**Hand-over: stepper drive for belt axes**

I visited a specialist maker of small handling machines who sells through dealers. He wants an integrated stepper drive: motor, power stage and CANopen controller in one body, with a timing pulley on the shaft. He needs 5,000 a year. Other dealers' customers will couple the same drive directly to a spindle.

**Work**
- 6 N m at the shaft up to 120 rpm on 36 V. Speed limit 1,000 rpm.
- At the pulley: 110 N radial (11 kg hung on the belt), 170 N pulling, 30 N pushing.
- The controller must be able to check the shaft's place once a turn.

**Fit**
- Bracket for an 85 mm square flange: four M6 on a 99 mm circle, centring bore 60 H8.
- Only cable plugs may stand out sideways past the flange.
- At most 225 mm behind the mounting face, cable plugs included.
- At most 175 mm high from the flange's lower edge, without cables but with any latch open.
- At most 6 kg, as one fitter holds it while bolting.
- Belt AT5, 16 mm wide, 100 mm of travel a turn, its middle about 20 mm in front of the mounting face.

**Connections**
- Supply 36 V DC, 18 to 40 V at the limits, 6 A at most, on his two-pole ST connector. Reversed wires must do no harm.
- CAN in and out on M12, five poles. Four 24 V signals and a two-channel safe torque off, passed on to the next drive, on M8, three poles.
- An M4 earth point.

**Surroundings**
- Air up to 50 °C. Body IP54, shaft exit IP41.
- Dealers must set the bus address with the drive in place, using ordinary tools.

**Our side**
We build small motors and their electronics. Our tool shop manages one moving side core per mould, no more. Assembly is by hand, with people who change jobs often, so parts should not go together the wrong way.

**Design reasoning**

**What the belt asks, and what the shaft asks**

The belt moves 100 mm a turn, so its pitch radius is 100/2π = 15.9 mm. The rated 110 N is then only 110 × 0.0159 = 1.75 N m. The 6 N m is for directly coupled customers, but a jammed belt can still see it: 6/0.0159 = 377 N. I size the shaft for that, and keep 110 N as the working limit.

**Six newton metres in an 85 mm square**

A smaller motor with a 3:1 gear would have to run at 3,000 rpm. With 50 rotor teeth that is 2,500 Hz in the winding, against 833 Hz direct, and 36 V is already tight. I drive directly.

Three phases need six transistors and three leads; two phases need eight and four. The stator has twelve poles at 30°, with three and four teeth in turn. On a 7.2° tooth pitch, 30° is 4 1/6 pitches. The change in tooth number adds half a pitch, so each pole is two thirds of a pitch on from the last: the next phase. Every third coil goes in series, and all are wound alike.

The rotor is 48 mm across, with 81 mm of iron. At 6 N m the shear on its surface is 6/(2π × 0.024² × 0.081) = 20 kPa, reasonable for a hybrid stepper with a small gap. One magnet for the whole length would feed 2,440 mm² of tooth face from 1,310 mm² of magnet. Three stacks, each with its own 2 mm NdFeB disc, cut the tooth face per magnet to 810 mm². Two stacks would give about 4 N m. A fourth adds 29 mm, and the body grows to 230 mm, past the limit.

Each coil has 18 turns of 1.0 mm wire. A phase is about 0.35 ohm cold, so 5.8 A loses 3 × 5.8² × 0.35 = 35 W, perhaps 47 W warm. The stack itself is the motor's outside, so this heat has no extra wall to cross. I expect about 6.2 N m warm, which is a thin margin.

The shaft is stainless 303, since a magnetic shaft would short-circuit the discs. At 5,000 drives I need 940,000 stator and 810,000 rotor sheets, so both are stamped from 0.5 mm M400-50A and bonded. One half of each rotor stack is turned over, which sets its teeth half a pitch off; two holes in each sheet show which way up it lies.

**Keeping a 0.12 mm air gap**

Shields located by their screws would let the rotor touch. Instead each shield has a 48.22 mm pilot in the 48.24 mm stator bore, turned in the same chucking as its bearing seat. Worst pilot and seat play move the rotor 0.018 + 0.015 = 0.033 mm off centre, before play inside the bearing. Both sides of the gap are ground.

The bearings are a 6202 and a 6201, 109 mm apart. The belt pulls 27 mm in front of the first, so 110 N becomes 138 N there and 28 N at the rear. With 170 N of pull and the 89 N spring added, the front bearing carries an equivalent of about 0.5 kN against a rating near 7.6 kN. A jammed belt bends the 14 mm shaft at its step with 377 × 17.75 = 6.7 N m, or 25 MPa. With 11 MPa of torsion, and tripled for the notch, that makes about 95 MPa; 303 yields at 190 MPa or more.

Both bearings are pressed on the shaft and slide into their seats. A pull goes from the shaft's shoulder through the front bearing to the flange's lip. The wave spring holds against a push with 89 N, three times the 30 N asked. Squeezed flat it gives 1.6 mm, and the rotor has 2 mm behind it.

The pulley is C45, hobbed with 20 teeth. Its 5 × 5 × 12 key carries 6/0.007 = 857 N, about 60 MPa on its straight sides in the pulley. An M4 set screw bears on the key. Two pressed flanges sit under rolled lips, 19.5 mm apart for the 16 mm belt. In front the pulley runs on as a 16 mm stub with a 10 mm bore.

**Where the electronics go**

The electronics housing is 67 mm deep. Laid on top of the motor it would reach 85 + 67 = 152 mm, and the connector box 187 mm, over the limit. Behind the motor it fits. Connectors on the rear cover would end at 200.6 + 17.4 = 218 mm, leaving 7 mm for a cable plug. They go above instead: supply and CAN on the lid, signals in front and on the left.

The housing is 57.8 mm wide. That leaves its four screws outside the sealed room, and the left M8 sockets end about 35 mm from the axis, inside the flange's 42.5 mm.

The large castings are A380, which weighs two fifths of zinc. The small connector housing and lid are zinc. The side-core limit shapes them: the electronics housing spends its one slide on the hatch in its deck. The connector housing needs none, because its two notches open upward. A moulded insert with three M8 connectors slides into each, and the lid shuts it in.

Six transistors on the power board press a 1.5 mm pad to 1.2 mm against the front wall. At roughly 0.25 W each, the pad costs about 4 K. The control board stands 38.5 mm behind the power board, with a bright aluminium sheet between them. I estimate 93 °C there in 50 °C air, so its parts must be rated for 105 °C. A magnet in the shaft's tail gives a sensor on the power board one pulse a turn. The sensor is a Hall latch 3 mm off the shaft's axis, since on the axis it would feel no change. There I expect about 50 mT, and it switches at about 6.

Three phase leads pass through a bushed window to the power board, and two ribbons join the three boards. The lid's leads have loops, so it lifts before they are unplugged. Under it, on the terminal board, lie two switches for the address and one for the baud rate, which a small screwdriver turns.

**Putting it together**

The rotor goes into the flange unmagnetised; magnetised, it would snatch at the bore. The stator follows, then spring, rear shield and four M4 × 115 tie screws, which find 9 mm of thread. Only then is the motor magnetised. Housing, power board, connector housing, terminal board, heat shield and control board follow, then cover, inserts and lid, and last the pulley. Uneven pegs let the connection board go on one way only. Even screw patterns would let connector housing, terminal board, heat shield and control board go on half a turn out, so in each pattern one screw stands 3 mm nearer the middle. The lid has a tab outside the plain right wall; turned round, it lands on the side insert and holds the lid 4 mm open. The side insert has two ears behind the wall, which strike the corner bosses of the front notch. The front insert still slides in on the left, but then the side insert finds no place, so the two cannot be exchanged. One mould makes both, with a changeable block for the ears.

**Check against the brief**

- 6 N m to 120 rpm: to be tested, with about 3 % in hand. Above that torque falls roughly with speed, so 1.75 N m should last to about 400 rpm. Running at 1,000 rpm: to be tested. The same rule leaves 0.7 N m there, or 45 N at the belt; the buyer must still say whether that is enough.
- 110 N radial and 30 N push: met. 170 N pull: met at the bearing; the set screw's grip is to be tested.
- Direct coupling to a spindle: met at the shaft. With the pulley left off, 6 N m puts 857/(7 × 2.5) = 49 MPa on the shaft's keyway, against the same 190 MPa.
- Flange and centring: met, holes on 99 mm and a 60 h8 collar. M6 socket-head screws: not shown to fit. Their 10 mm heads pass the stack with 0.1 mm to spare, and washers do not fit. Knurled heads reach 10.22 mm, and holes are never quite in place, so the motor's corners must be cut back further before release. Width: met, 85 mm.
- Length behind the face: met, 200.6 mm of 225, as no cable plug points back. Height: met, 155 mm with the latch swinging past upright.
- Mass: met. I budget 4.8 kg; adding up the pieces gives up to 5.2 kg.
- Belt: met, 20 teeth, middle at 19.75 mm.
- Supply range and 6 A: to be tested. Reversed supply: blocked by a transistor, to be tested.
- Connectors: met. Earth point: fitted on the lid, but its path to the motor crosses painted joints by the screws alone, to be tested. Safe torque off: two separate channels, to be tested.
- Place once a turn: to be tested. The index pulse should do it, but a lost step shows only then.
- 50 °C air: to be tested.
- IP54 and IP41: to be tested. The shaft gap is 0.2 mm, but motor and electronics share their air through the lead window, so only the front bearing's shields stand behind that gap. The seams between stack and shields have no gasket; they need a sealant, which is not in the model yet.
- Address set in place: to be tested. Four lid screws give access to the switches.
- One side core per mould: met; the electronics housing and the mould of the inserts use one each.
- No wrong way together: missed in part. Connector housing, terminal board, heat shield, control board and lid can be fastened one way round only, and the two inserts cannot be exchanged. But the six signal plugs are alike and can be swapped. Before release, each must fit only in its own place. How to key them so that they still pass their M8 nuts has to be worked out, and the model has no such key yet. The control board's two ribbon plugs are alike too. If either ribbon reaches the other's header, one pair needs a different number of ways.

Two more limits remain. There is no holding brake, so a hanging load drops when power goes; a brake would take about 45 mm and break the length limit. A machine with a hanging load must therefore have a spring-applied brake of its own, which stops that load whenever the supply or safe torque off cuts the torque. The drive's manual must demand it. A load that keeps driving the motor needs a braking resistor at the supply, and the manual must demand that too. The resistor must cut in at about 45 V, above the supply's 40 V limit and below the 50 V at which the drive's own diodes clamp. Neither brake nor resistor is part of the drive.

design.py (build123d, millimetres) builds the pieces and their assembly, and ends with product, the parts list, where each made piece names the folder of its shop programs. Its other words: bodies: what moves as one, the first standing still; joins: how the copies of a body hold; joints: a tree, each at 0 in the pose drawn; holds_by: the pair that keeps a setting, or hand, or load; cables: drawn only; order: each copy with the way it comes from, and how far; show: about six seconds of the product at work; in_place: wound, tied or threaded where it sits; yearly: how many are made in a year; spec: the ratings, loads, sizes and flows of such a product; drives: what moves each axis; tools: tool points with their payload; tolerances: datums, sizes and fits that matter, by piece. Part 1 of 3:

FILE: design.py
"""Integrated three-phase stepper drive, 85 mm frame, three stacks, 6 N m, with a timing pulley."""

import math
from functools import cache

from build123d import *


# ---- Stations along the shaft (y, from the flange face) ----
FRAME = 85
AXIS = FRAME / 2
STACK_FRONT, STACK_LENGTH, SHIELD_LENGTH, BODY_LENGTH = 15.5, 94, 18, 200.6
STACK_REAR = STACK_FRONT + STACK_LENGTH
MOTOR_LENGTH = STACK_REAR + SHIELD_LENGTH

# ---- Motor outline and end shields ----
SHOULDER, RELIEF, SHOULDER_R, RELIEF_R = 27.3, 30.9, 6, 5
PLATE_T, PLATE_R, PLATE_EDGE = 9.5, 8, 0.4
MOUNT_PITCH, MOUNT_D, MOUNT_CHAMFER = 70, 6.5, 0.5  # 85 mm motor flange: four M6 bolts on a 99 circle
COLLAR_D, COLLAR_H = 59.98, 2  # centring collar 60 h8
RING_D, RING_DEPTH = 75, 0.2
TIE_X, TIE_Y, TIE_HOLE, TIE_SINK_D, TIE_SINK, TIE_LENGTH = 22.5, 37.7, 4.5, 8, 3.5, 115
SHIELD_WALL, SHIELD_FLOOR, SHIELD_BOSS_R = 3.2, 4, 3.8
PILOT_D, PILOT_H, PILOT_RELIEF = 48.22, 2.2, 0.5  # centres each shield in the stator bore, on 24 teeth and four sheets
HUB_WALL, HUB_D, RIBS, RIB_W = 3.8, 49.3, 6, 10  # the ribs of a hub carry its pilot, each across a pole of four teeth
RIB_CORE_D, RIB_CORE_CIRCLE, RIB_CORE_DEPTH = 4.2, 20.2, 12.5  # keeps the deeper ribs of the rear hub thin
SPIGOT_D, SPIGOT_H = 20, 2.5  # centres the housing on the rear shield
LEAD_Y, LEAD_PITCH = 28.5, 2.4  # way of the phase leads
WINDOW, WINDOW_Y = (13.4, 10.4, 2.5), 27.6  # in rear shield and housing; the motor plug passes it
BUSH_EARS, BUSH_SEAT, BUSH_WALL, BUSH_PLAY, BUSH_SLIT = (16.4, 4.6), 1.4, 0.9, 0.15, 1.8
STOCK, DRAFT_OUT, DRAFT_IN, LEAD_IN, ROOT_R = 0.5, 1.2, 2.5, 0.4, 0.8
TAPS = {2.5: (0.45, 2.05), 3: (0.5, 2.5), 4: (0.7, 3.3)}  # pitch and core drill
SHIELD_THREAD, SHIELD_DRILL = 11, 12.5

# ---- Bearings: bore, outside, width, outside of the inner ring ----
# Both are pressed on the shaft by their inner rings and slide into fine-bored seats. The wave spring holds the rotor
# forward against the flange's lip with 89 N, three times the rated push; shut, it is the stop.
FRONT_BEARING, REAR_BEARING = (15, 35, 11, 21.4), (12, 32, 10, 18.4)
FRONT_BEARING_Y, REAR_BEARING_Y = 2, 111.5
SHAFT_GAP_D, LIP_RELIEF_D, LIP_RELIEF = 15.4, 29, 0.6
TAIL_HOLE, SEAT_PLAY, BALL_D = 11, 0.01, 6
WAVE_ROOM, WAVE_T, WAVE_W, WAVE_PRELOAD = 2, 0.4, 3.4, 0.2

# ---- Stator: twelve poles with three and four teeth in turn ----
# Stator and rotor halves are stacked to height, not by count, and baked against a stop: the stator within 0.1,
# a rotor half within 0.05. SHEET includes the bonding varnish, and the counts are nominal.
SHEET, POLES, ROTOR_TEETH = 0.5, 12, 50
ROTOR_D, AIR_GAP, TOOTH_SHARE, TOOTH_DEPTH = 48, 0.12, 0.4, 1.2
BORE_D, GAP_STOCK = ROTOR_D + 2 * AIR_GAP, 0.1  # both sides of the air gap are ground
TOOTH_PITCH = 360 / ROTOR_TEETH
POLE_W, SHOE_BACK, YOKE = 6, 26.5, 37
STATOR_SHEETS = round(STACK_LENGTH / SHEET)
INSULATOR_WALL, INSULATOR_PLAY, SLEEVE, RIM_H, CHEEK_H, CHEEK_W = 0.8, 0.15, 3, 9, 7, 11.2
LINER_T, LINER_R, LINER_LEG = 0.25, 0.5, 9
LINER_LENGTH = STACK_LENGTH - 2 * SLEEVE - 0.4
WIRE_D, WIRE_PITCH, LAYER_TURNS, TOP_TURNS, COIL_TAIL = 1, 1.07, 8, 3, 11.6  # the third layer lies where the slot is wide
COIL_OUTER = YOKE - INSULATOR_PLAY - INSULATOR_WALL - WIRE_PITCH / 2
COIL_HALF = POLE_W / 2 + INSULATOR_PLAY + INSULATOR_WALL + WIRE_D / 2 + 0.02
COIL_ENDS = [(-COIL_HALF, COIL_OUTER), (COIL_HALF + 2 * WIRE_PITCH, COIL_OUTER - WIRE_PITCH)]
RING_BOARD = (52, 77)  # inside and outside of the connection board
PHASE_PADS, PHASE_HOLE, COIL_HOLE = [(-2.9, LEAD_Y), (0, LEAD_Y), (2.9, LEAD_Y)], 1.4, 1.3
SLOT_CORNER = YOKE / math.cos(math.pi / POLES)
KEY_SLOTS, KEY_NOTCH_R = (75, 105), 1  # the two slots whose notches clock an insulator
PEG_ANGLES, PEG_CIRCLE, PEG_D, PEG_H = (45, 135, 255), 38.1, 1.3, 2  # unevenly spaced, so the connection board goes on one way only

# ---- Rotor and shaft ----
STACKS, HALF_SHEETS, MAGNET_D, MAGNET_T = 3, 27, 44, 2
ROTOR_LENGTH = STACKS * (2 * HALF_SHEETS * SHEET + MAGNET_T)
ROTOR_FRONT = STACK_FRONT + PILOT_H + 0.6  # leaves 2 to the rear hub, more than the wave spring can give
SHAFT_D, SHAFT_END = 13.99, 30  # shaft end 14 h6 x 30
CORE_D, CORE_PLAY, SHAFT_COLLAR_D, TAIL_D, TAIL_END = 16, 0.06, 19, 10, 131.8
NOSE_CENTRE, TAIL_CENTRE = (4.25, 2, 4.5), (7.3, 4, 7)  # 60 degree centres: mouth, relief and its depth; the first is DIN 332 A2
JOURNAL_OVER, GROUND_STEPS = 0.005, (0, 1, 3, 4)  # bearing seats k5
ROTOR_KEY_W, ROTOR_KEY_DEPTH = 4, 1.5
MARK_D, MARK_CIRCLE, MARK_ANGLE = 2, 14, 45  # two holes that show which way up a rotor sheet lies
ROTOR_COLLAR_D, ROTOR_COLLAR_T, ROTOR_COLLAR_GRIP = 24, 3.5, 0.03  # ground bore on a ground seat
KEY_W, KEY_LENGTH, KEY_DEPTH, KEY_Y = 5, 12, 3, -16.5  # DIN 6885 A 5 x 5
INDEX_D, INDEX_T = 6, 3
ROTOR_TURN = 4.5

# ---- Pulley: AT5, 20 teeth; z from its rear end ----
PULLEY_Y, PULLEY_TEETH, PULLEY_D, PULLEY_WIDTH = -8.3, 20, 30.6, 19.5
GROOVE_DEPTH, GROOVE_FLOOR, GROOVE_FLANK, TIP_R = 1.15, 2.7, 25, 0.7  # AT5 groove, ISO 17396
DISC_D, DISC_T, DISC_SEAT, DISC_FLAT, DISC_FLARE = 36.5, 1, 25, 31.5, 12
LIP_D, LIP_H, ROLL_TRACK = 26.2, 0.7, [(10.9, 0), (11.4, 0.45), (11.8, 0.45), (12.2, 0)]
TEETH_FROM = LIP_H + DISC_T
TEETH_TO = TEETH_FROM + PULLEY_WIDTH
STEP_D, STEP_TO, STUB_D, PULLEY_LENGTH, STUB_BORE, STUB_MOUTH = 20, 32.7, 16, 50, 10, 12.4
PULLEY_BORE, PULLEY_BORE_TO = 14.01, SHAFT_END + PULLEY_Y
KEYWAY_W, KEYWAY_TO, RUNOUT_D, RUNOUT = 5.01, 9.3, 19.6, (15, 18)
SET_SCREW_Z = PULLEY_Y - KEY_Y

# ---- Electronics housing and rear cover; z from the motor's rear face ----
COVER_T = 6
HOUSING_LENGTH = BODY_LENGTH - MOTOR_LENGTH - COVER_T
HOUSING_W, DECK, HOUSING_DRAFT, ROOM_DRAFT = 57.8, 87, 0.6, 1.2
EAR_T, EAR_ARC = 4.5, [(HOUSING_W / 2, 37.8), (36.6, 33), (AXIS, 25.3)]
ROOM_W, ROOM_H, ROOM_Y, CORNER_BOSS_R = 50.6, 79, 0.6, 4.2
COVER_W, COVER_H, COVER_Y, COVER_SCREW = 56.4, 86, 1.2, (25, 39.8)
COVER_THREAD, COVER_DRILL = 8, 9.5
ORING, ORING_GROOVE = (68, 1.5), (35.3, 2.1, 1.15)  # groove: radius, width, depth; the ring clings to its inner wall
BOARD_BOSS_D, POWER_BOARD_Z, BOARD_SCREW = 7, 8, (18.5, 24, 3)  # the third number draws one screw in, as a key
HATCH, HATCH_Y = (27, 42), 3  # way from the housing into the connector housing
GASKET_T, GASKET_ROOM, GASKET_W, RIM = 1, 0.8, 3.3, 0.9  # 50 Shore, self-adhesive on one side, squeezed 20 %
CAP_GASKET_W, GASKET_PLAY, GASKET_BULGE = 1.85, 0.15, 0.7  # of cover and lid: as wide as the rim that it lies on
LUG, LUG_REACH, LUG_PLAY = (2.4, 3.4), 1.5, 0.2  # a pilot at each corner boss centres cover and lid

# ---- Connector housing, lid and inserts; x and y from the middle of the connector housing ----
TOWER_W, TOWER_L, TOWER_H, TOWER_R = 57, BODY_LENGTH - MOTOR_LENGTH, 29, 2.5
TOWER_Y = MOTOR_LENGTH + TOWER_L / 2
TOWER_WALL, TOWER_FLOOR, TOWER_DRAFT, TOWER_ROOM_DRAFT, TOWER_BOSS_R = 2.6, 3, 0.55, 1.1, 4.2
BASE_SCREW, BASE_GASKET = (20.5, 15, 3), (54, 60)  # no pin of the terminal board stands over these screws
TERMINAL_SCREW, TERMINAL_Z = (18, 23, 3), 6.5
LID_T, LID_WALL, LID_EDGE_R, LID_SCREW, LID_POCKET_R, LID_SEAT = 6, 2.5, 1.2, (25.4, 33.45), 3.2, 3.3
LID_THREAD, LID_DRILL = 8, 9.5
LID_KEY, LID_KEY_W = [(28, 0), (28.8, 0), (28.9, -2.5), (30.7, -2.5), (30.8, 0), (30.7, 3), (28, 3)], 12  # a tab outside the right wall
INSERT_Z, INSERT_W, INSERT_H, INSERT_T, INSERT_R = 103, 47.6, 29.4, 3, 6
RECESS_W, RECESS_H, RECESS_DEPTH, M8_PITCH = 42, 15, 1.5, 13.6
NECK_W, NECK_LOW, NECK_R, NECK_PLAY, TONGUE, INSERT_BACK, INSERT_WALL = 38, -10, 4, 0.3, 1.9, 4.6, 1.8
CORD_D, CORD_ROOM, M8_HOLE = 1.5, 1.2, 8.15  # the cord seals between an insert's neck and its notch
CORD_GROOVE, CORD_Z = 1.8, -1.5  # least width and middle of the cord's groove in the neck
NECK_TOP = DECK + TOWER_H - INSERT_Z
INSERT_EAR, INSERT_EAR_X = (5, 10, 1.5), 21  # keeps the side insert out of the front notch
M12_X, M12_Y = 12.3, 18.5
SOCKET_AT, SOCKET_SCREW, SOCKET_HATCH = (-7.9, -12.5), 12.2, (12.6, 13.6)
SOCKET_BODY, SOCKET_FOOT = (16, 17, 13), (33, 19.6, 2.7)
SEAL_T, SEAL_GAP, SOCKET_STOP_D, M12_STOP_D, M12_SEAL_D = 0.6, 0.5, 4.8, 12.6, 14.4  # the black seals under the lid's connectors, and the stops that limit their squeeze
EARTH_AT, EARTH_WASHER = (21.5, -16), (8, 4.3, 0.8)  # DIN 6798 A for M4, its teeth set
SOCKET_HOLE, EARTH_HOLE = (3, 4.2, 5), (4, 6.3, 7.4)  # blind: size, depth of thread and of drill
PIVOT_H, PIVOT_D, LATCH_T, LATCH_JOG, LATCH_GRIP = 7.3, 4, 0.7, 0.9, 0.1
LATCH_RANGE = [-15, 149]  # from the socket's screw to the lid, with no cable plug in the way

# ---- Boards and their plugs (x, y and turn on the board) ----
BOARD_T, BOARD_W, BOARD_H, BOARD_CORNER, BOARD_HOLE = 1.6, 46, 72, 5, 3.2
LEAD_NOTCH = (12, 23)  # width, and y of its foot
TERMINAL_BOARD = (44, 58)
LONG_SPACER, SHORT_SPACER, SCREEN_T, RIBBON_NOTCH = 30, 8, 0.5, (3, 22)
SCREEN_Z = POWER_BOARD_Z + BOARD_T + LONG_SPACER
CONTROL_BOARD_Z = SCREEN_Z + SCREEN_T + SHORT_SPACER
FET_H, FET_COLUMNS, FET_ROWS = 2.3, (-9, 0, 9), (-15.5, -27)
PAD, PAD_Y = (27, 21, 1.5), -21.5
MOTOR_PLUG, FEED_PLUG, POWER_LINK, TERMINAL_LINK = (0, -7, 0), (-10, 11, 0), (17.5, -8, 90), (0, 30, 0)
SUPPLY_PINS, UNDER_LINK, FEED_PADS = (19, 5, 90), (0, 12.5, 0), [(7, -3), (12, -3)]
# One plug for each round connector, small enough to pass its hole and nut
SIGNAL_SPOTS = [(x, -13.5, 0) for x in (-10.5, -3.5, 3.5)] + [(-11.5, y, 270) for y in (-7.5, -0.5, 6.5)]
BUS_SPOTS = [(-1.7, 24, 0), (7.7, 24, 0)]
CODE_SWITCHES, INDEX_SENSOR = [(-12, 15.5), (-4, 15.5), (4, 15.5)], (0, 3)  # the sensor needs to sit off the shaft's axis
FEED_HOLE, VH_HOLE, LINK_KEY, LINK_KEY_D = 1.8, 1.7, (-9.66, 0.53), 1.5  # the key pin of a ribbon header
VH_PITCH, VH_H, VH_POST, VH_TAIL, VH_SETBACK = 3.96, 16.5, 1.14, 3.7, 2.5
PH_PITCH, PH_H, PICO_PITCH, PICO_H, LINK_H = 2, 8, 1.25, 5.7, 8.5

ABOVE, BELOW = (Align.CENTER, Align.CENTER, Align.MIN), (Align.CENTER, Align.CENTER, Align.MAX)


def tan(degrees):
    return math.tan(math.radians(degrees))


def polar(radius, degrees):
    return radius * math.cos(math.radians(degrees)), radius * math.sin(math.radians(degrees))


def four(x, y, shift=0):
    """Four places in mirror image; shift draws the first one in, so that a part fits one way only."""
    return [(x, y - shift), (-x, y), (-x, -y), (x, -y)]


def level(z):
    return Plane.XY.offset(z)


# ---- Shared sketches and cutters ----
def turned(points):
    """A solid of revolution about z from (radius, z) points."""
    with BuildPart() as part:
        with BuildSketch(Plane.XZ):
            Polygon(*points, align=None)
        revolve(axis=Axis.Z)
    return part.part


def tapped_hole(d, thread, drilled):
    """A blind tapped hole that goes down from z = 0 and ends in the drill's point."""
    core = TAPS[d][1] / 2
    return turned([(0, 0), (d / 2, 0), (d / 2, -thread), (core, -thread), (core, -drilled), (0, -drilled - core * tan(20))])


def drafted(sketch, z, height, angle, edge_r=0):
    """The sketch, laid at z and drawn up or down with draft; edge_r rounds its far edges."""
    way = math.copysign(1, height)
    with BuildPart() as part:
        with BuildSketch(level(z)):
            add(sketch)
        extrude(amount=abs(height), dir=(0, 0, way))
        sides = [face for face in part.faces() if abs(face.normal_at().Z) < 0.01]
        draft(sides, Plane((0, 0, z), z_dir=(0, 0, way)), angle)
        if edge_r:
            fillet(part.edges().group_by(Axis.Z)[-1 if height > 0 else 0], edge_r)
    return part.part


def rounded_box(width, height, radius, at=(0, 0)):
    with BuildSketch() as sketch:
        with Locations(at):
            RectangleRounded(width, height, radius)
    return sketch.sketch


def round_corners(outline, centres, radius, blend):
    """The outline less a round boss at each centre, blended in."""
    with BuildSketch() as cut:
        add(outline)
        with Locations(*centres):
            Circle(radius, mode=Mode.SUBTRACT)
    with BuildSketch() as sketch:
        add(cut.faces().sort_by(SortBy.AREA)[-1])
        fillet([v for v in sketch.vertices() if any(abs(math.dist((v.X, v.Y), c) - radius) < 1e-4 for c in centres)], blend)
    return sketch.sketch


def cornered(width, height, screw, radius, blend):
    with BuildSketch() as sketch:
        Rectangle(width, height)
    return round_corners(sketch.sketch, four(*screw), radius, blend)


def cross_points(inset=0):
    """Corners of the motor's section: a square with its corners relieved for the mounting bolts."""
    lean = math.atan2(RELIEF - SHOULDER, AXIS - RELIEF)
    half, relief = AXIS - inset, RELIEF - inset / (math.cos(lean) + math.sin(lean))
    shoulder = relief - (half - relief) * math.tan(lean)
    quarter = [Vector(half, shoulder), Vector(relief, relief), Vector(shoulder, half)]
    return [tuple(p.rotate(Axis.Z, 90 * k))[:2] for k in range(4) for p in quarter]


def motor_outline():
    with BuildSketch() as sketch:
        Polygon(*cross_points(), align=None)
        fillet([v for v in sketch.vertices() if abs(abs(v.X) - abs(v.Y)) < 0.01], RELIEF_R)
        fillet([v for v in sketch.vertices() if max(abs(v.X), abs(v.Y)) > AXIS - 0.01], SHOULDER_R)
    return sketch.sketch


def winding_room(z, depth):
    """The whole hollow of an end shield, inside its wall; the bearing hub is added afterwards."""
    with BuildSketch() as inside:
        Polygon(*cross_points(SHIELD_WALL), align=None)
    bossed = round_corners(inside.sketch, four(TIE_X, TIE_Y) + four(TIE_Y, TIE_X), SHIELD_BOSS_R, 1.6)
    with BuildSketch() as room:
        add(bossed)
        fillet([v for v in room.vertices() if abs(abs(v.X) - abs(v.Y)) < 0.01], 2)
    return drafted(room.sketch, z, depth, DRAFT_IN, 0.9)


# ---- End shields: z is the distance from the flange face, or from the stator's rear face ----
FRONT_PILOT_TOP = STACK_FRONT + PILOT_H
FRONT_SEAT_END = FRONT_BEARING_Y + FRONT_BEARING[2]
REAR_SEAT_FLOOR = REAR_BEARING_Y + REAR_BEARING[2] + WAVE_ROOM - STACK_REAR


def front_bore():
    """Shaft gap, lip and bearing seat."""
    seat, top = (FRONT_BEARING[1] + SEAT_PLAY) / 2, FRONT_PILOT_TOP
    return [(SHAFT_GAP_D / 2, -COLLAR_H), (SHAFT_GAP_D / 2, FRONT_BEARING_Y - LIP_RELIEF), (LIP_RELIEF_D / 2, FRONT_BEARING_Y - LIP_RELIEF),
            (LIP_RELIEF_D / 2, FRONT_BEARING_Y), (seat, FRONT_BEARING_Y), (seat, top - LEAD_IN), (seat + LEAD_IN, top)]


def rear_bore():
    seat = (REAR_BEARING[1] + SEAT_PLAY) / 2
    return [(TAIL_HOLE / 2, SHIELD_LENGTH + SPIGOT_H), (TAIL_HOLE / 2, REAR_SEAT_FLOOR), (seat, REAR_SEAT_FLOOR), (seat, LEAD_IN - PILOT_H), (seat + LEAD_IN, -PILOT_H)]


def pilot(face, way):
    """The turned pilot of a shield whose rim lies at z = face; way points into the stator."""
    r, top, foot = PILOT_D / 2, face + way * PILOT_H, face - way * PILOT_RELIEF
    return [(r - LEAD_IN, top), (r, top - way * LEAD_IN), (r, foot), (HUB_D / 2 + 2, foot), (HUB_D / 2 + 2, face), (FRAME * 0.72, face)]


def hub(floor, top, seat_d):
    """A bearing hub as cast, with a rib under every second pole."""
    way = math.copysign(1, top - floor)
    with BuildSketch() as section:
        Circle(HUB_D / 2)
        with BuildSketch(mode=Mode.INTERSECT):
            Circle(seat_d / 2 + HUB_WALL)
            with PolarLocations(0, RIBS // 2, angular_range=180):
                Rectangle(2 * HUB_D, RIB_W)
        fillet([v for v in section.vertices() if math.hypot(v.X, v.Y) < HUB_D / 2 - 0.1], 1.6)
    return drafted(section.sketch, top, floor - top - way, -DRAFT_IN)


def hub_foot(part, z):
    """The edges where a hub stands on its shield's floor."""
    return [edge for edge in part.edges() if all(abs(p.Z - z) < 1e-4 and math.hypot(p.X, p.Y) < HUB_D / 2 + 1 for p in (edge @ 0, edge @ 0.5, edge @ 1))]


def core_pin(d, z, depth, angle=DRAFT_IN, nose=0):
    """A tapered core that is d across at z and reaches depth up or down from there."""
    with BuildPart() as part:
        add(turned([(0, z), (d / 2, z), (d / 2 - abs(depth) * tan(angle), z + depth), (0, z + depth)]))
        if nose:
            fillet(part.edges().group_by(Axis.Z)[-1 if depth > 0 else 0], nose)
    return part.part


def front_pins():
    """The cores that stand in the die half of the mounting face: mounting holes, and leads for the tie screws."""
    mount, sink, lead_in = core_pin(MOUNT_D - 0.4, -STOCK, PLATE_T + STOCK), core_pin(TIE_SINK_D - 1, -STOCK, TIE_SINK, 5), core_pin(TIE_HOLE - 0.5, 0, 9)
    with BuildPart() as part:
        with GridLocations(MOUNT_PITCH, MOUNT_PITCH, 2, 2):
            add(mount)
        with Locations(*four(TIE_X, TIE_Y)):
            add([sink, lead_in])
    return part.part


@cache
def cast_front_flange():
    top = STACK_FRONT + STOCK
    hub_top = FRONT_PILOT_TOP + STOCK
    with BuildPart() as part:
        add(drafted(rounded_box(FRAME, FRAME, PLATE_R), -STOCK, PLATE_T + STOCK, DRAFT_OUT))
        add(drafted(motor_outline(), -STOCK, top + STOCK, DRAFT_OUT))
        add(turned([(0, -STOCK), (COLLAR_D / 2 + STOCK + 0.1, -STOCK), (COLLAR_D / 2 + STOCK, -COLLAR_H), (0, -COLLAR_H)]))
        add(winding_room(top, SHIELD_FLOOR - top), mode=Mode.SUBTRACT)
        add(hub(SHIELD_FLOOR, hub_top, FRONT_BEARING[1]))
        fillet(hub_foot(part, SHIELD_FLOOR), ROOT_R)
        add(core_pin(FRONT_BEARING[1] - STOCK, hub_top, FRONT_BEARING_Y + STOCK - hub_top, nose=ROOT_R), mode=Mode.SUBTRACT)
        add(front_pins(), mode=Mode.SUBTRACT)
    return part.part


def front_face():
    """Collar, turned relief and mounting face."""
    r = COLLAR_D / 2
    return [(r - 0.3, -COLLAR_H), (r, 0.3 - COLLAR_H), (r, RING_DEPTH), (RING_D / 2, RING_DEPTH), (RING_D / 2, 0), (FRAME * 0.72, 0)]


def make_front_flange():
    with BuildPart() as part:
        add(cast_front_flange())
        add(turned([*front_face(), (FRAME * 0.72, -5), (COLLAR_D / 2 - 0.3, -5)]), mode=Mode.SUBTRACT)
        add(turned([(0, -COLLAR_H), *front_bore(), *pilot(STACK_FRONT, 1), (FRAME * 0.72, 25), (0, 25)]), mode=Mode.SUBTRACT)
        chamfer(part.faces().filter_by(Plane.XY).filter_by_position(Axis.Z, -0.01, 0.01).sort_by(SortBy.AREA)[-1].outer_wire().edges(), PLATE_EDGE)
        with Locations(Plane.XY.rotated((180, 0, 0))):
            with GridLocations(MOUNT_PITCH, MOUNT_PITCH, 2, 2):
                CounterSinkHole(MOUNT_D / 2, MOUNT_D / 2 + MOUNT_CHAMFER, PLATE_T + 1, counter_sink_angle=90)
            with Locations(*four(TIE_X, TIE_Y)):
                CounterBoreHole(TIE_HOLE / 2, TIE_SINK_D / 2, TIE_SINK)
    return part.part


def lead_window(z, depth):
    """The cored window of the phase leads, narrowest at z."""
    return drafted(rounded_box(*WINDOW, (0, WINDOW_Y)), z, depth, -DRAFT_IN)


def shield_window():
    return lead_window(SHIELD_LENGTH + STOCK, -STOCK - SHIELD_FLOOR - ROOT_R)


@cache
def cast_rear_shield():
    floor, end = SHIELD_LENGTH - SHIELD_FLOOR, SHIELD_LENGTH + STOCK
    hub_top, lead_in = -PILOT_H - STOCK, core_pin(TAPS[4][1] - 0.3, 0, 8, 1.5)
    rib_core = core_pin(RIB_CORE_D, hub_top, RIB_CORE_DEPTH, nose=ROOT_R)
    with BuildPart() as part:
        add(drafted(motor_outline(), -STOCK, end + STOCK, DRAFT_OUT))
        add(turned([(0, end), (SPIGOT_D / 2 + STOCK + 0.1, end), (SPIGOT_D / 2 + STOCK, end + SPIGOT_H), (0, end + SPIGOT_H)]))
        add(winding_room(-STOCK, floor + STOCK), mode=Mode.SUBTRACT)
        add(hub(floor, hub_top, REAR_BEARING[1]))
        fillet(hub_foot(part, floor), ROOT_R)
        with PolarLocations(RIB_CORE_CIRCLE, RIBS):
            add(rib_core, mode=Mode.SUBTRACT)
        add(core_pin(REAR_BEARING[1] - STOCK, hub_top, REAR_SEAT_FLOOR - STOCK - hub_top, nose=ROOT_R), mode=Mode.SUBTRACT)
        add(core_pin(TAIL_HOLE - 1, end + SPIGOT_H, -SPIGOT_H - 3, 4, ROOT_R), mode=Mode.SUBTRACT)
        add(drafted(rounded_box(BUSH_EARS[0] + 0.4, BUSH_EARS[1] + 0.4, 1.2, (0, WINDOW_Y)), SHIELD_LENGTH - BUSH_SEAT, BUSH_SEAT + STOCK, -5), mode=Mode.SUBTRACT)
        add(shield_window(), mode=Mode.SUBTRACT)
        with Locations(*[(x, y, -STOCK) for x, y in four(TIE_X, TIE_Y)], *[Location((x, y, end), (180, 0, 0)) for x, y in four(TIE_Y, TIE_X)]):
            add(lead_in, mode=Mode.SUBTRACT)
    return part.part


def rear_face():
    r, top = SPIGOT_D / 2 - 0.02, SHIELD_LENGTH + SPIGOT_H
    return [(r - LEAD_IN, top), (r, top - LEAD_IN), (r, SHIELD_LENGTH), (FRAME * 0.72, SHIELD_LENGTH)]


def make_rear_shield():
    with BuildPart() as part:
        add(cast_rear_shield())
        add(turned([(0, SHIELD_LENGTH + SPIGOT_H), *rear_face(), (FRAME * 0.72, 30), (0, 30)]), mode=Mode.SUBTRACT)
        add(turned([(0, SHIELD_LENGTH + SPIGOT_H), *rear_bore(), *pilot(0, -1), (FRAME * 0.72, -5), (0, -5)]), mode=Mode.SUBTRACT)
        hole = tapped_hole(4, SHIELD_THREAD, SHIELD_DRILL)
        with Locations(*[Location((x, y, 0), (180, 0, 0)) for x, y in four(TIE_X, TIE_Y)], *[(x, y, SHIELD_LENGTH) for x, y in four(TIE_Y, TIE_X)]):
            add(hole, mode=Mode.SUBTRACT)
    return part.part


# ---- Stator ----
def tooth_gap(tip_r, depth):
    """One gap between fine teeth, on the x axis; depth is positive outward."""
    half = TOOTH_PITCH * (1 - TOOTH_SHARE) / 2
    return [polar(tip_r - depth / 4, -half * 1.06), polar(tip_r + depth, -half * 0.76), polar(tip_r + depth, half * 0.76), polar(tip_r - depth / 4, half * 1.06)]


def pole_teeth(pole):
    return 3 + pole % 2


def pole_angle(pole):
    return 90 + pole * 360 / POLES


def stator_section(stock=0):
    with BuildSketch() as slots:
        RegularPolygon(YOKE, POLES, major_radius=False, rotation=180 / POLES)
        with PolarLocations(YOKE, POLES):
            Rectangle(2 * (YOKE - SHOE_BACK), POLE_W, mode=Mode.SUBTRACT)
        for pole in range(POLES):
            half = (pole_teeth(pole) - 1 + TOOTH_SHARE) * TOOTH_PITCH / 2
            tip = polar(BORE_D / 2, half)[1]
            with Locations(Rot(0, 0, pole_angle(pole))):
                Polygon((SHOE_BACK - 4, -tip), (SHOE_BACK, -tip), (SHOE_BACK, tip), (SHOE_BACK - 4, tip), align=None, mode=Mode.SUBTRACT)
        Circle(BORE_D / 2 - stock)
        with Locations(*[polar(SLOT_CORNER, angle) for angle in KEY_SLOTS]):
            Circle(KEY_NOTCH_R)
        for pole in range(POLES):
            gaps = pole_teeth(pole) - 1
            with Locations(*[Rot(0, 0, pole_angle(pole) + (k - (gaps - 1) / 2) * TOOTH_PITCH) for k in range(gaps)]):
                Polygon(*tooth_gap(BORE_D / 2, TOOTH_DEPTH), align=None)
    with BuildSketch() as sketch:
        add(motor_outline())
        add(slots.sketch, mode=Mode.SUBTRACT)
        with Locations(*four(TIE_X, TIE_Y)):
            Circle(TIE_HOLE / 2, mode=Mode.SUBTRACT)
    return sketch.sketch


def make_stator_lamination():
    with BuildPart() as part:
        extrude(stator_section(), amount=SHEET)
    return part.part


def dodecagon(apothem):
    with BuildSketch() as sketch:
        RegularPolygon(apothem, POLES, major_radius=False, rotation=180 / POLES)
    return sketch.sketch


def pole_cap():
    """The insulator's saddle and inner cheek on the pole that lies on the x axis."""
    inner, outer = SHOE_BACK + INSULATOR_PLAY, YOKE - INSULATOR_PLAY
    r = POLE_W / 2 + INSULATOR_PLAY + INSULATOR_WALL
    cheek = rounded_box(INSULATOR_WALL + 0.4, CHEEK_W, 0.3, (inner + INSULATOR_WALL / 2 - 0.2, 0))
    with BuildPart() as part:
        with BuildSketch(Plane.YZ.offset(inner)):
            Circle(r)
            Rectangle(2 * r, 2 * r, align=(Align.CENTER, Align.MAX), mode=Mode.SUBTRACT)
            Rectangle(2 * r, SLEEVE, align=(Align.CENTER, Align.MAX))
        extrude(amount=outer - inner)
        add(drafted(cheek, 0, CHEEK_H, 0.6))
    return part.part


def pole_hollow():
    """What the pole and the hollow of its saddle take out of the insulator."""
    r = POLE_W / 2 + INSULATOR_PLAY
    inner, outer = SHOE_BACK + INSULATOR_PLAY + INSULATOR_WALL, YOKE - INSULATOR_PLAY - INSULATOR_WALL
    with BuildPart() as part:
        with BuildSketch(Plane.YZ.offset(inner)):
            Circle(r)
        extrude(amount=outer - inner)
        with BuildSketch(Plane.XZ):
            Polygon((inner, 0), (outer, 0), (outer - 0.1, r + 1), (inner + 0.1, r + 1), align=None)
        extrude(amount=POLE_W, both=True, mode=Mode.INTERSECT)
        with Locations((YOKE - 5, 0, 0)):
            Box(20, 2 * r, 2 * SLEEVE, align=BELOW)
    return part.part


def end_seats():
    """Two ribs on the rim, beside the pole that lies on the y axis: each coil end stands in the corner of one."""
    rim = YOKE - INSULATOR_WALL / 2
    (start, start_y), (end, end_y) = COIL_ENDS
    r = WIRE_D / 2 + 0.03
    with BuildSketch() as ribs:
        Polygon((start - r, rim), (start - r - 1, rim), (start - r - 1, start_y - r), (start - r, start_y - r), align=None)
        Polygon((end - 0.3, rim), (end - 0.3, end_y + r), (end + r, end_y + r), (end + r, end_y - r), (end + r + 1, end_y - r), (end + r + 1, rim), align=None)
    return [drafted(rib, 0, RIM_H, 0.6) for rib in ribs.faces()]


@cache
def make_coil_insulator():
    inside = YOKE - INSULATOR_PLAY - INSULATOR_WALL
    cap, hollow, seats = pole_cap(), pole_hollow(), end_seats()
    with BuildPart() as part:
        add(drafted(dodecagon(YOKE + 0.6), 0, RIM_H, 0.6))
        extrude(dodecagon(YOKE - INSULATOR_PLAY), amount=-SLEEVE)
        with Locations(*[polar(SLOT_CORNER, angle) for angle in KEY_SLOTS]):
            Cylinder(KEY_NOTCH_R - INSULATOR_PLAY, SLEEVE, align=BELOW)
        with Locations(*[(*polar(PEG_CIRCLE, angle), RIM_H) for angle in PEG_ANGLES]):
            Cone(PEG_D / 2, PEG_D / 2 - 0.1, PEG_H, align=ABOVE)
        add(drafted(dodecagon(inside), 0, RIM_H, -0.6), mode=Mode.SUBTRACT)
        extrude(dodecagon(inside), amount=-SLEEVE, mode=Mode.SUBTRACT)
        with PolarLocations(0, POLES):
            add([cap, *seats])
            add(hollow, mode=Mode.SUBTRACT)
    return part.part


def liner_points():
    """The outside of a slot liner, in the slot that lies on the x axis."""
    half = 180 / POLES
    side = [Vector(YOKE - LINER_LEG, -POLE_W / 2).rotate(Axis.Z, half), Vector(YOKE, -POLE_W / 2).rotate(Axis.Z, half)]
    return [*((p.X, p.Y) for p in side), (SLOT_CORNER, 0), *((p.X, -p.Y) for p in side[::-1])]


def make_slot_liner():
    with BuildPart() as part:
        with BuildSketch():
            with BuildLine():
                FilletPolyline(*liner_points(), radius=LINER_R + LINER_T)
                offset(amount=LINER_T, side=Side.RIGHT)
            make_face()
        extrude(amount=LINER_LENGTH)
    return part.part


def coil_path():
    """The wire's straights as (across the pole, radius), and the z at which each turn to the next begins."""
    rows = [(0, k, k) for k in range(LAYER_TURNS)] + [(1, k, k) for k in range(LAYER_TURNS - 1, 0, -1)]
    rows += [(2, k, k % TOP_TURNS + 1) for k in range(1, TOP_TURNS + 1)]
    straights = [(side * (COIL_HALF + layer * WIRE_PITCH), COIL_OUTER - k * WIRE_PITCH) for layer, *places in rows for side, k in zip((-1, 1), places)]
    rise = [0] * (LAYER_TURNS - 1) + [0.6] + [1.2] * (LAYER_TURNS - 2)  # the second layer climbs over the crossing
    rise += [1.8] + [1.2] * (TOP_TURNS - 1)
    turns = [z for lift in rise for z in (0, STACK_LENGTH + lift)] + [-1.5]  # the last turn crosses back over the third layer to its seat
    return straights, turns


def make_coil():
    """Eighteen turns in three layers on the pole that lies on the y axis."""
    straights, turns = coil_path()
    ends = [STACK_LENGTH + COIL_TAIL, *turns, STACK_LENGTH + COIL_TAIL]
    with BuildPart() as part:
        with BuildLine() as wire:
            for k, here in enumerate(straights):
                Line((*here, ends[k]), (*here, ends[k + 1]))
                if k < len(turns):
                    TangentArc((*here, turns[k]), (*straights[k + 1], turns[k]), tangent=(0, 0, 1 if k % 2 else -1))
        with BuildSketch(Plane((*straights[0], ends[0]))):
            Circle(WIRE_D / 2)
        sweep(path=wire.wire())
    return part.part


def coil_pads():
    """Start and end of each coil on the connection board."""
    return [[tuple(Vector(*end).rotate(Axis.Z, pole * 360 / POLES))[:2] for end in COIL_ENDS] for pole in range(POLES)]


def connection_section():
    with BuildSketch() as sketch:
        Circle(RING_BOARD[1] / 2)
        Circle(RING_BOARD[0] / 2, mode=Mode.SUBTRACT)
        with Locations(*[Rot(0, 0, angle) * Pos(PEG_CIRCLE + 1, 0) for angle in PEG_ANGLES]):
            SlotCenterToCenter(2, PEG_D + 0.3, mode=Mode.SUBTRACT)
    return sketch.sketch


def make_connection_board():
    with BuildPart() as part:
        with BuildSketch():
            add(connection_section())
            with Locations(*[p for pair in coil_pads() for p in pair]):
                Circle(COIL_HOLE / 2, mode=Mode.SUBTRACT)
            with Locations(*PHASE_PADS):
                Circle(PHASE_HOLE / 2, mode=Mode.SUBTRACT)
        extrude(amount=BOARD_T)
    return part.part


# ---- Rotor: z is the distance from the flange face; the keys point to -y ----
def rotor_section(stock=0):
    """The key lies a quarter pitch off a tooth, so a sheet that is turned over is half a pitch off."""
    with BuildSketch() as sketch:
        Circle(ROTOR_D / 2 + stock)
        with PolarLocations(0, ROTOR_TEETH, start_angle=TOOTH_PITCH / 4 - 90):
            Polygon(*tooth_gap(ROTOR_D / 2, -TOOTH_DEPTH), align=None, mode=Mode.SUBTRACT)
        Circle((CORE_D + CORE_PLAY) / 2, mode=Mode.SUBTRACT)
        with Locations((0, ROTOR_KEY_DEPTH - 0.2 - CORE_D / 2)):
            Rectangle(ROTOR_KEY_W - CORE_PLAY, 3, align=(Align.CENTER, Align.MAX))
        with PolarLocations(MARK_CIRCLE, 2, start_angle=MARK_ANGLE):
            Circle(MARK_D / 2, mode=Mode.SUBTRACT)
    return sketch.sketch


def make_rotor_lamination():
    with BuildPart() as part:
        extrude(rotor_section(), amount=SHEET)
    return part.part


def ring(outside, inside, height, edge=0):
    with BuildPart() as part:
        Cylinder(outside / 2, height, align=ABOVE)
        if inside:
            Hole(inside / 2)
        if edge:
            chamfer(part.edges().filter_by(GeomType.CIRCLE), edge)
    return part.part


def make_rotor_magnet():
    return ring(MAGNET_D, CORE_D + 0.2, MAGNET_T)


def make_rotor_collar():
    return ring(ROTOR_COLLAR_D, CORE_D - ROTOR_COLLAR_GRIP, ROTOR_COLLAR_T, 0.3)


def make_index_magnet():
    return ring(INDEX_D, 0, INDEX_T, 0.15)


def shaft_steps():
    """Diameter and end of each step, from the output end back."""
    return [(SHAFT_D, -COLLAR_H), (FRONT_BEARING[0] + JOURNAL_OVER, FRONT_SEAT_END), (SHAFT_COLLAR_D, ROTOR_FRONT), (CORE_D, REAR_BEARING_Y),
            (REAR_BEARING[0] + JOURNAL_OVER, REAR_BEARING_Y + REAR_BEARING[2] + 0.5), (TAIL_D, TAIL_END)]


def shaft_profile(grow=0):
    """The shaft's outline, every step chamfered; grow is the stock on its ground seats."""
    steps, points, start = shaft_steps(), [], -SHAFT_END
    for k, (d, end) in enumerate(steps):
        r = d / 2 + (grow if k in GROUND_STEPS else 0)
        points += [(r - LEAD_IN, start)] if k in (0, 2) else []
        points += [(r, start + LEAD_IN if k <= 2 else start)]
        points += [(r, end - LEAD_IN), (r - LEAD_IN, end)] if k >= 2 else [(r, end)]
        start = end
    return points


ROTOR_KEYWAY = (ROTOR_FRONT - ROTOR_KEY_W / 2, REAR_BEARING_Y + ROTOR_KEY_W / 2)


def centre_hole(mouth, relief, depth):
    """A 60 degree centre that goes down from z = 0, with a drilled relief for the centre's point."""
    return turned([(0, 0), (mouth / 2, 0), (relief / 2, (relief - mouth) / 2 / tan(30)), (relief / 2, -depth), (0, -depth - relief / 2 * tan(20))])


def make_shaft():
    """The tail's centre is the mouth of the magnet's pocket."""
    nose, tail = centre_hole(*NOSE_CENTRE), centre_hole(*TAIL_CENTRE)
    with BuildPart() as part:
        add(turned([(0, -SHAFT_END), *shaft_profile(), (0, TAIL_END)]))
        with Locations(Location((0, 0, -SHAFT_END), (180, 0, 0))):
            add(nose, mode=Mode.SUBTRACT)
        with Locations((0, 0, TAIL_END)):
            add(tail, mode=Mode.SUBTRACT)
            Hole(INDEX_D / 2 + 0.05, INDEX_T)
        with BuildSketch(Plane.XZ.offset(SHAFT_D / 2 - KEY_DEPTH)):
            with Locations((0, KEY_Y)):
                SlotOverall(KEY_LENGTH + 0.1, KEY_W, rotation=90)
        extrude(amount=10, mode=Mode.SUBTRACT)
        with BuildSketch(Plane.XZ.offset(CORE_D / 2 - ROTOR_KEY_DEPTH)):
            with Locations((0, sum(ROTOR_KEYWAY) / 2)):
                SlotOverall(ROTOR_KEYWAY[1] - ROTOR_KEYWAY[0], ROTOR_KEY_W, rotation=90)
        extrude(amount=10, mode=Mode.SUBTRACT)
    return part.part


def make_key():
    with BuildPart() as part:
        with BuildSketch():
            SlotOverall(KEY_LENGTH, KEY_W, rotation=90)
        extrude(amount=KEY_W)
    return part.part


def ball_track(bearing, d):
    with BuildPart() as part:
        with Locations((0, 0, bearing[2] / 2)):
            Torus((bearing[0] + bearing[1]) / 4, d / 2)
    return part.part


def inner_ring(bearing):
    with BuildPart() as part:
        add(ring(bearing[3], bearing[0], bearing[2]))
        add(ball_track(bearing, BALL_D), mode=Mode.SUBTRACT)
    return part.part


def outer_ring(bearing):
    """With its shields, and the balls as one ring in the inner ring's deep groove."""
    with BuildPart() as part:
        Cylinder(bearing[1] / 2, bearing[2], align=ABOVE)
        chamfer(part.edges().filter_by(GeomType.CIRCLE), 0.3)
        Hole(bearing[3] / 2 + 0.05)
        add(ball_track(bearing, BALL_D - 0.1))
    return part.part


def make_wave_spring():
    """Three waves, 3.8 high when free; drawn only a little higher than their room."""
    swing = (WAVE_ROOM + WAVE_PRELOAD - WAVE_T) / 2
    rims = [Edge.make_spline([Vector(*polar(r, a), swing * (1 + math.cos(math.radians(3 * a)))) for a in range(0, 360, 15)], periodic=True)
            for r in (REAR_BEARING[1] / 2 - 0.3 - WAVE_W, REAR_BEARING[1] / 2 - 0.3)]
    with BuildPart() as part:
        add(Solid.extrude(Face.make_surface_from_curves(*rims), (0, 0, WAVE_T)))
    return part.part


# ---- Pulley ----
def pulley_outline(rolled=True):
    """From the rear face to the stub's end. A roller sinks a track in each face, and spreads a lip over the flange."""
    seat, front = DISC_SEAT / 2, TEETH_TO + TEETH_FROM
    rear_lip = [*ROLL_TRACK, (LIP_D / 2 - 0.2, 0), (LIP_D / 2, LIP_H), (seat, LIP_H)] if rolled else [(seat, 0)]
    front_lip = [(r, front - z) for r, z in rear_lip[::-1]]
    return [*rear_lip, (seat, TEETH_FROM), (PULLEY_D / 2, TEETH_FROM), (PULLEY_D / 2, TEETH_TO), (seat, TEETH_TO), *front_lip, (STEP_D / 2, front),
            (STEP_D / 2, STEP_TO - 0.6), (STEP_D / 2 - 0.6, STEP_TO), (STUB_D / 2, STEP_TO), (STUB_D / 2, PULLEY_LENGTH - 0.8), (STUB_D / 2 - 0.8, PULLEY_LENGTH)]


def pulley_section():
    """The teeth, with their tips rounded for the root of the belt's teeth."""
    root, mouth = PULLEY_D / 2 - GROOVE_DEPTH, GROOVE_FLOOR / 2 + 2 * tan(GROOVE_FLANK)
    with BuildSketch() as sketch:
        Circle(PULLEY_D / 2)
        with PolarLocations(0, PULLEY_TEETH, start_angle=-90):
            Polygon((root, GROOVE_FLOOR / 2), (root, -GROOVE_FLOOR / 2), (root + 2, -mouth), (root + 2, mouth), align=None, mode=Mode.SUBTRACT)
        fillet([v for v in sketch.vertices() if math.hypot(v.X, v.Y) > PULLEY_D / 2 - 0.01], TIP_R)
    return sketch.sketch


def make_pulley(rolled=True):
    bore, teeth = PULLEY_BORE / 2, pulley_section()
    inside = [(STUB_MOUTH / 2, PULLEY_LENGTH), (STUB_BORE / 2, PULLEY_LENGTH - (STUB_MOUTH - STUB_BORE) / 2), (STUB_BORE / 2, PULLEY_BORE_TO), (bore, PULLEY_BORE_TO),
              (bore, RUNOUT[1]), (RUNOUT_D / 2, RUNOUT[1]), (RUNOUT_D / 2, RUNOUT[0]), (bore, RUNOUT[0]), (bore, LEAD_IN), (bore + LEAD_IN, 0)]
    with BuildPart() as part:
        add(turned(pulley_outline(rolled) + inside))
        with BuildSketch(level(TEETH_FROM)):
            Circle(PULLEY_D)
            add(teeth, mode=Mode.SUBTRACT)
        extrude(amount=PULLEY_WIDTH, mode=Mode.SUBTRACT)
        with Locations((0, -KEYWAY_TO / 2, 0)):
            Box(KEYWAY_W, KEYWAY_TO, RUNOUT[0] + 1, align=ABOVE, mode=Mode.SUBTRACT)
        with BuildSketch(Plane.XZ):
            with Locations((0, SET_SCREW_Z)):
                Circle(2)
        extrude(amount=PULLEY_D, mode=Mode.SUBTRACT)
    return part.part


def disc_face(z):
    """One face of a pulley flange: flat, then flared away from the belt."""
    knee = DISC_FLAT / 2 - z * tan(DISC_FLARE / 2)
    return [(DISC_SEAT / 2 + 0.03, z), (knee, z), (knee + (DISC_D - DISC_FLAT) / 2, z + (DISC_D - DISC_FLAT) / 2 * tan(DISC_FLARE))]


def make_pulley_flange():
    return turned(disc_face(0) + disc_face(DISC_T)[::-1])


# ---- Electronics housing: x and y from the shaft's axis ----
DECK_Y = DECK - AXIS
HATCH_Z = TOWER_L / 2 + HATCH_Y
COVER_HOLES = [(x, y + COVER_Y) for x, y in four(*COVER_SCREW)]


def on_deck(x, y):
    """A point of the connector housing's base, in the housing's coordinates."""
    return -x, DECK_Y, TOWER_L / 2 + y


def ear_outline():
    start, middle, end = EAR_ARC
    with BuildSketch() as sketch:
        with BuildLine():
            Polyline((0, start[1]), start)
            ThreePointArc(start, middle, end)
            Line(end, (AXIS, 0))
            mirror(about=Plane.XZ)
            mirror(about=Plane.YZ)
        make_face()
    return sketch.sketch


def ears():
    """The flange toward the motor, which runs into the side walls with a cove."""
    foot = HOUSING_W / 2 - (EAR_T + STOCK) * tan(HOUSING_DRAFT)
    with BuildPart() as part:
        add(drafted(ear_outline(), -STOCK, EAR_T + STOCK + 2 * ROOT_R, 2))
        with BuildSketch(Plane.XZ) as above:
            Polygon((foot, EAR_T), (FRAME, EAR_T), (FRAME, EAR_T + 5), (foot - 5 * tan(HOUSING_DRAFT), EAR_T + 5), align=None)
            fillet(above.vertices().sort_by_distance((foot, EAR_T))[0], ROOT_R)
            mirror(about=Plane.YZ)
        extrude(amount=FRAME, both=True, mode=Mode.SUBTRACT)
    return part.part


def housing_hatch():
    """The opening in the deck, which a slide forms."""
    with BuildPart() as part:
        with BuildSketch(Plane((0, DECK_Y + 2, HATCH_Z), x_dir=(1, 0, 0), z_dir=(0, -1, 0))):
            RectangleRounded(HATCH[0] + 0.6, HATCH[1] + 0.6, 4)
        extrude(amount=10, taper=3)
    return part.part


def housing_room():
    with BuildSketch() as mouth:
        with Locations((0, ROOM_Y)):
            Rectangle(ROOM_W, ROOM_H)
    with BuildPart() as part:
        add(drafted(round_corners(mouth.sketch, COVER_HOLES, CORNER_BOSS_R, 2.8), HOUSING_LENGTH + STOCK, EAR_T - HOUSING_LENGTH - STOCK, ROOM_DRAFT, 1))
        with Locations(*[(x, y, EAR_T) for x, y in four(*BOARD_SCREW)]):
            Cone(BOARD_BOSS_D / 2 + 0.25, BOARD_BOSS_D / 2, POWER_BOARD_Z - EAR_T, align=ABOVE, mode=Mode.SUBTRACT)
    return part.part


@cache
def cast_housing():
    top = DECK_Y + 1
    with BuildPart() as part:
        add(drafted(rounded_box(HOUSING_W, top + AXIS, 1.5, (0, (top - AXIS) / 2)), -STOCK, HOUSING_LENGTH + 2 * STOCK, HOUSING_DRAFT))
        add(ears())
        add(housing_room(), mode=Mode.SUBTRACT)
        add(housing_hatch(), mode=Mode.SUBTRACT)
        add(lead_window(-STOCK, STOCK + EAR_T), mode=Mode.SUBTRACT)
    return part.part


def make_housing():
    groove_r, groove_w, groove_depth = ORING_GROOVE
    blind = tapped_hole(3, COVER_THREAD, COVER_DRILL)
    with BuildPart() as part:
        add(cast_housing())
        with Locations((0, DECK_Y - FRAME, 0)):
            Box(2 * FRAME, 2 * FRAME, HOUSING_LENGTH, align=ABOVE, mode=Mode.INTERSECT)
        with BuildSketch():
            Circle(groove_r + groove_w / 2)
            Circle(groove_r - groove_w / 2, mode=Mode.SUBTRACT)
        extrude(amount=groove_depth, mode=Mode.SUBTRACT)
        with Locations(Plane.XY.rotated((0, 180, 0))):
            CounterSinkHole(SPIGOT_D / 2, SPIGOT_D / 2 + LEAD_IN, EAR_T, counter_sink_angle=90)
        with BuildSketch():
            with Locations(*four(TIE_Y, TIE_X)):
                Circle(TIE_HOLE / 2)
            with Locations(*four(*BOARD_SCREW)):
                Circle(1.5)
        extrude(amount=POWER_BOARD_Z, mode=Mode.SUBTRACT)
        with Locations(*[(x, y, HOUSING_LENGTH) for x, y in COVER_HOLES]):
            add(blind, mode=Mode.SUBTRACT)
        with Locations(*[Location(on_deck(x, y), (-90, 0, 0)) for x, y in four(*BASE_SCREW)]):
            Cylinder(1.5, 8, align=BELOW, mode=Mode.SUBTRACT)
    return part.part

def gasket_section(width, height, screw, pad):
    """A flat gasket inside the rim of a cover, led round the inside of its screws."""
    outer, inner = GASKET_PLAY, GASKET_PLAY + CAP_GASKET_W
    with BuildSketch() as sketch:
        add(cornered(width - 2 * (RIM + outer), height - 2 * (RIM + outer), screw, pad + outer, 0.5))
        add(cornered(width - 2 * (RIM + inner), height - 2 * (RIM + inner), screw, pad + inner, 0.5), mode=Mode.SUBTRACT)
    return sketch.sketch


def flat(sketch, thickness):
    with BuildPart() as part:
        extrude(sketch, amount=thickness, dir=(0, 0, 1))
    return part.part


def cap(width, height, screw, pad, head_r, boss_r):
    """A cast cover: a rim and screw pads that bear, a recess for the gasket, a hollow, four pilots, and a pocket for each screw head."""
    ledge, ceiling = GASKET_PLAY + CAP_GASKET_W + GASKET_BULGE, LID_T - LID_WALL
    lug_at = boss_r + LUG_PLAY + LUG[0] / 2 - ceiling * tan(3)
    lug = drafted(rounded_box(*LUG, 0.5, (-lug_at, 0)), ceiling, -ceiling - LUG_REACH, 3, 0.2)
    with BuildPart() as part:
        add(drafted(rounded_box(width, height, TOWER_R), 0, LID_T, 1.5, LID_EDGE_R))
        add(drafted(cornered(width - 2 * RIM, height - 2 * RIM, screw, pad, 0.4), 0, GASKET_ROOM, 3), mode=Mode.SUBTRACT)
        add(drafted(cornered(width - 2 * (RIM + ledge), height - 2 * (RIM + ledge), screw, pad + ledge + 0.6, 1.5), GASKET_ROOM, ceiling - GASKET_ROOM, 4, 0.8), mode=Mode.SUBTRACT)
        with Locations(*[Location(at, 45 + 90 * k) for k, at in enumerate(four(*screw))]):
            add(lug)
        for x, y in four(screw[0] - head_r + 10, screw[1] - head_r + 10):
            add(drafted(rounded_box(20, 20, head_r, (x, y)), LID_SEAT, LID_T, -3), mode=Mode.SUBTRACT)
    return part.part


COVER_SEAL, LID_SEAL = (COVER_W, COVER_H, COVER_SCREW, 2.5), (TOWER_W, TOWER_L, LID_SCREW, 2.3)


def cored_holes(centres, d):
    """Screw holes through the pads of a cover, cored from below."""
    with BuildPart() as part:
        with Locations(*centres):
            Cone(d / 2 + 0.17, d / 2, LID_SEAT, align=ABOVE)
    return part.part


def make_rear_cover():
    with BuildPart() as part:
        add(cap(*COVER_SEAL, 3.4, CORNER_BOSS_R))
        add(cored_holes(four(*COVER_SCREW), 3.4), mode=Mode.SUBTRACT)
    return part.part


def make_cover_gasket():
    return flat(gasket_section(*COVER_SEAL), GASKET_T)


# ---- Connector housing, inserts and lid ----
INSERT_FACE = (INSERT_Z - DECK) * tan(TOWER_DRAFT)  # how far the wall has leant in at the connectors' height
INSERT_PLACES = [Plane((0, INSERT_FACE - TOWER_L / 2, INSERT_Z - DECK), x_dir=(1, 0, 0), z_dir=(0, -1, 0)).location,
                 Plane((INSERT_FACE - TOWER_W / 2, 0, INSERT_Z - DECK), x_dir=(0, -1, 0), z_dir=(-1, 0, 0)).location]


def neck_points(grow, top):
    """The U that an insert slides into, narrower at its foot."""
    low, half = NECK_LOW - grow, lambda y: NECK_W / 2 + grow + (y - NECK_TOP) * tan(TOWER_ROOM_DRAFT)
    return [(-half(top), top), (-half(low), low), (half(low), low), (half(top), top)]


def neck_outline(grow=0, top=NECK_TOP):
    with BuildSketch() as sketch:
        Polygon(*neck_points(grow, top), align=None)
        fillet(sketch.vertices().group_by(Axis.Y)[0], NECK_R + grow)
    return sketch.sketch


def make_insert_seal():
    """Round cord in the insert's groove; both ends meet the lid gasket."""
    with BuildPart() as part:
        with BuildLine() as path:
            FilletPolyline(*neck_points(CORD_ROOM / 2, NECK_TOP), radius=NECK_R + CORD_ROOM / 2)
        with BuildSketch(Plane(path.wire() @ 0, z_dir=path.wire() % 0)):
            Circle(CORD_D / 2)
        sweep(path=path.wire())
    return part.part


def base_gasket_section(grow=0):
    width, length = BASE_GASKET
    with BuildSketch() as sketch:
        RectangleRounded(width + 2 * grow, length + 2 * grow, 4 + grow)
        RectangleRounded(width - 2 * (GASKET_W + grow), length - 2 * (GASKET_W + grow), 1.5, mode=Mode.SUBTRACT)
    return sketch.sketch


def make_base_gasket():
    return flat(base_gasket_section(), GASKET_T)


def tower_hatch():
    return drafted(rounded_box(*HATCH, 4, (0, HATCH_Y)), 0, TOWER_FLOOR, -3)


@cache
def cast_connector_housing():
    lean = 2 * (TOWER_H * tan(TOWER_DRAFT) + TOWER_WALL)
    notch = flat(neck_outline(CORD_ROOM, NECK_TOP + 1), -6)
    lightener = core_pin(3.4, 0, 10, 1.5, ROOT_R)
    with BuildPart() as part:
        add(drafted(rounded_box(TOWER_W, TOWER_L, TOWER_R), 0, TOWER_H, TOWER_DRAFT))
        add(drafted(cornered(TOWER_W - lean, TOWER_L - lean, LID_SCREW, TOWER_BOSS_R, 0.5), TOWER_H, TOWER_FLOOR - TOWER_H, TOWER_ROOM_DRAFT, 0.5), mode=Mode.SUBTRACT)
        with Locations(*[(x, y, TOWER_FLOOR) for x, y in four(*TERMINAL_SCREW)]):
            Cone(BOARD_BOSS_D / 2 + 0.2, BOARD_BOSS_D / 2, TERMINAL_Z - TOWER_FLOOR, align=ABOVE)
        with Locations(*[place * Pos(0, 0, 1) for place in INSERT_PLACES]):
            add(notch, mode=Mode.SUBTRACT)
        extrude(base_gasket_section(0.45), amount=GASKET_ROOM, mode=Mode.SUBTRACT)
        with Locations(*four(*LID_SCREW)):
            add(lightener, mode=Mode.SUBTRACT)
        add(tower_hatch(), mode=Mode.SUBTRACT)
    return part.part


def make_connector_housing():
    blind = tapped_hole(2.5, LID_THREAD, LID_DRILL)
    with BuildPart() as part:
        add(cast_connector_housing())
        with Locations(*[(x, y, TOWER_H) for x, y in four(*LID_SCREW)]):
            add(blind, mode=Mode.SUBTRACT)
        with BuildSketch():
            with Locations(*four(*BASE_SCREW)):
                Circle(1.7)
            with Locations(*four(*TERMINAL_SCREW)):
                Circle(1.5)
        extrude(amount=TERMINAL_Z, mode=Mode.SUBTRACT)
    return part.part


M8_ROW = [(k * M8_PITCH, 0) for k in (-1, 0, 1)]


def wall_slab():
    """The connector housing's wall with its play, as the insert sees it."""
    outside = lambda y: NECK_PLAY / 2 - y * tan(TOWER_DRAFT)
    inside = lambda y: -NECK_TOP * tan(TOWER_DRAFT) - TOWER_WALL - NECK_PLAY / 2 + (y - NECK_TOP) * tan(TOWER_ROOM_DRAFT)
    with BuildPart() as part:
        with BuildSketch(Plane.YZ):
            Polygon(*[(y, outside(y)) for y in (NECK_TOP, -60)], *[(y, inside(y)) for y in (-60, NECK_TOP)], align=None)
        extrude(amount=INSERT_W / 2 + 6, both=True)
    return part.part


def insert_cores():
    pin = core_pin(M8_HOLE + 0.15, -INSERT_BACK, INSERT_BACK + INSERT_T - RECESS_DEPTH, 0.7)
    with BuildPart() as part:
        with Locations(*M8_ROW):
            add(pin)
    return part.part


def insert_neck():
    """What passes through the wall's notch, with the groove of the cord, which widens the way its slide draws."""
    half = lambda y: CORD_GROOVE / 2 + (NECK_TOP - y) * tan(TOWER_DRAFT)
    with BuildPart() as part:
        with BuildSketch(level(-INSERT_BACK)):
            add(neck_outline(CORD_ROOM - NECK_PLAY))
        extrude(amount=INSERT_BACK + 1)
        with BuildSketch(Plane.YZ):
            Polygon(*[(y, CORD_Z + half(y)) for y in (NECK_TOP, -INSERT_H)], *[(y, CORD_Z - half(y)) for y in (-INSERT_H, NECK_TOP)], align=None)
        extrude(amount=INSERT_W, both=True, mode=Mode.SUBTRACT)
        extrude(neck_outline(), amount=-INSERT_BACK)
    return part.part
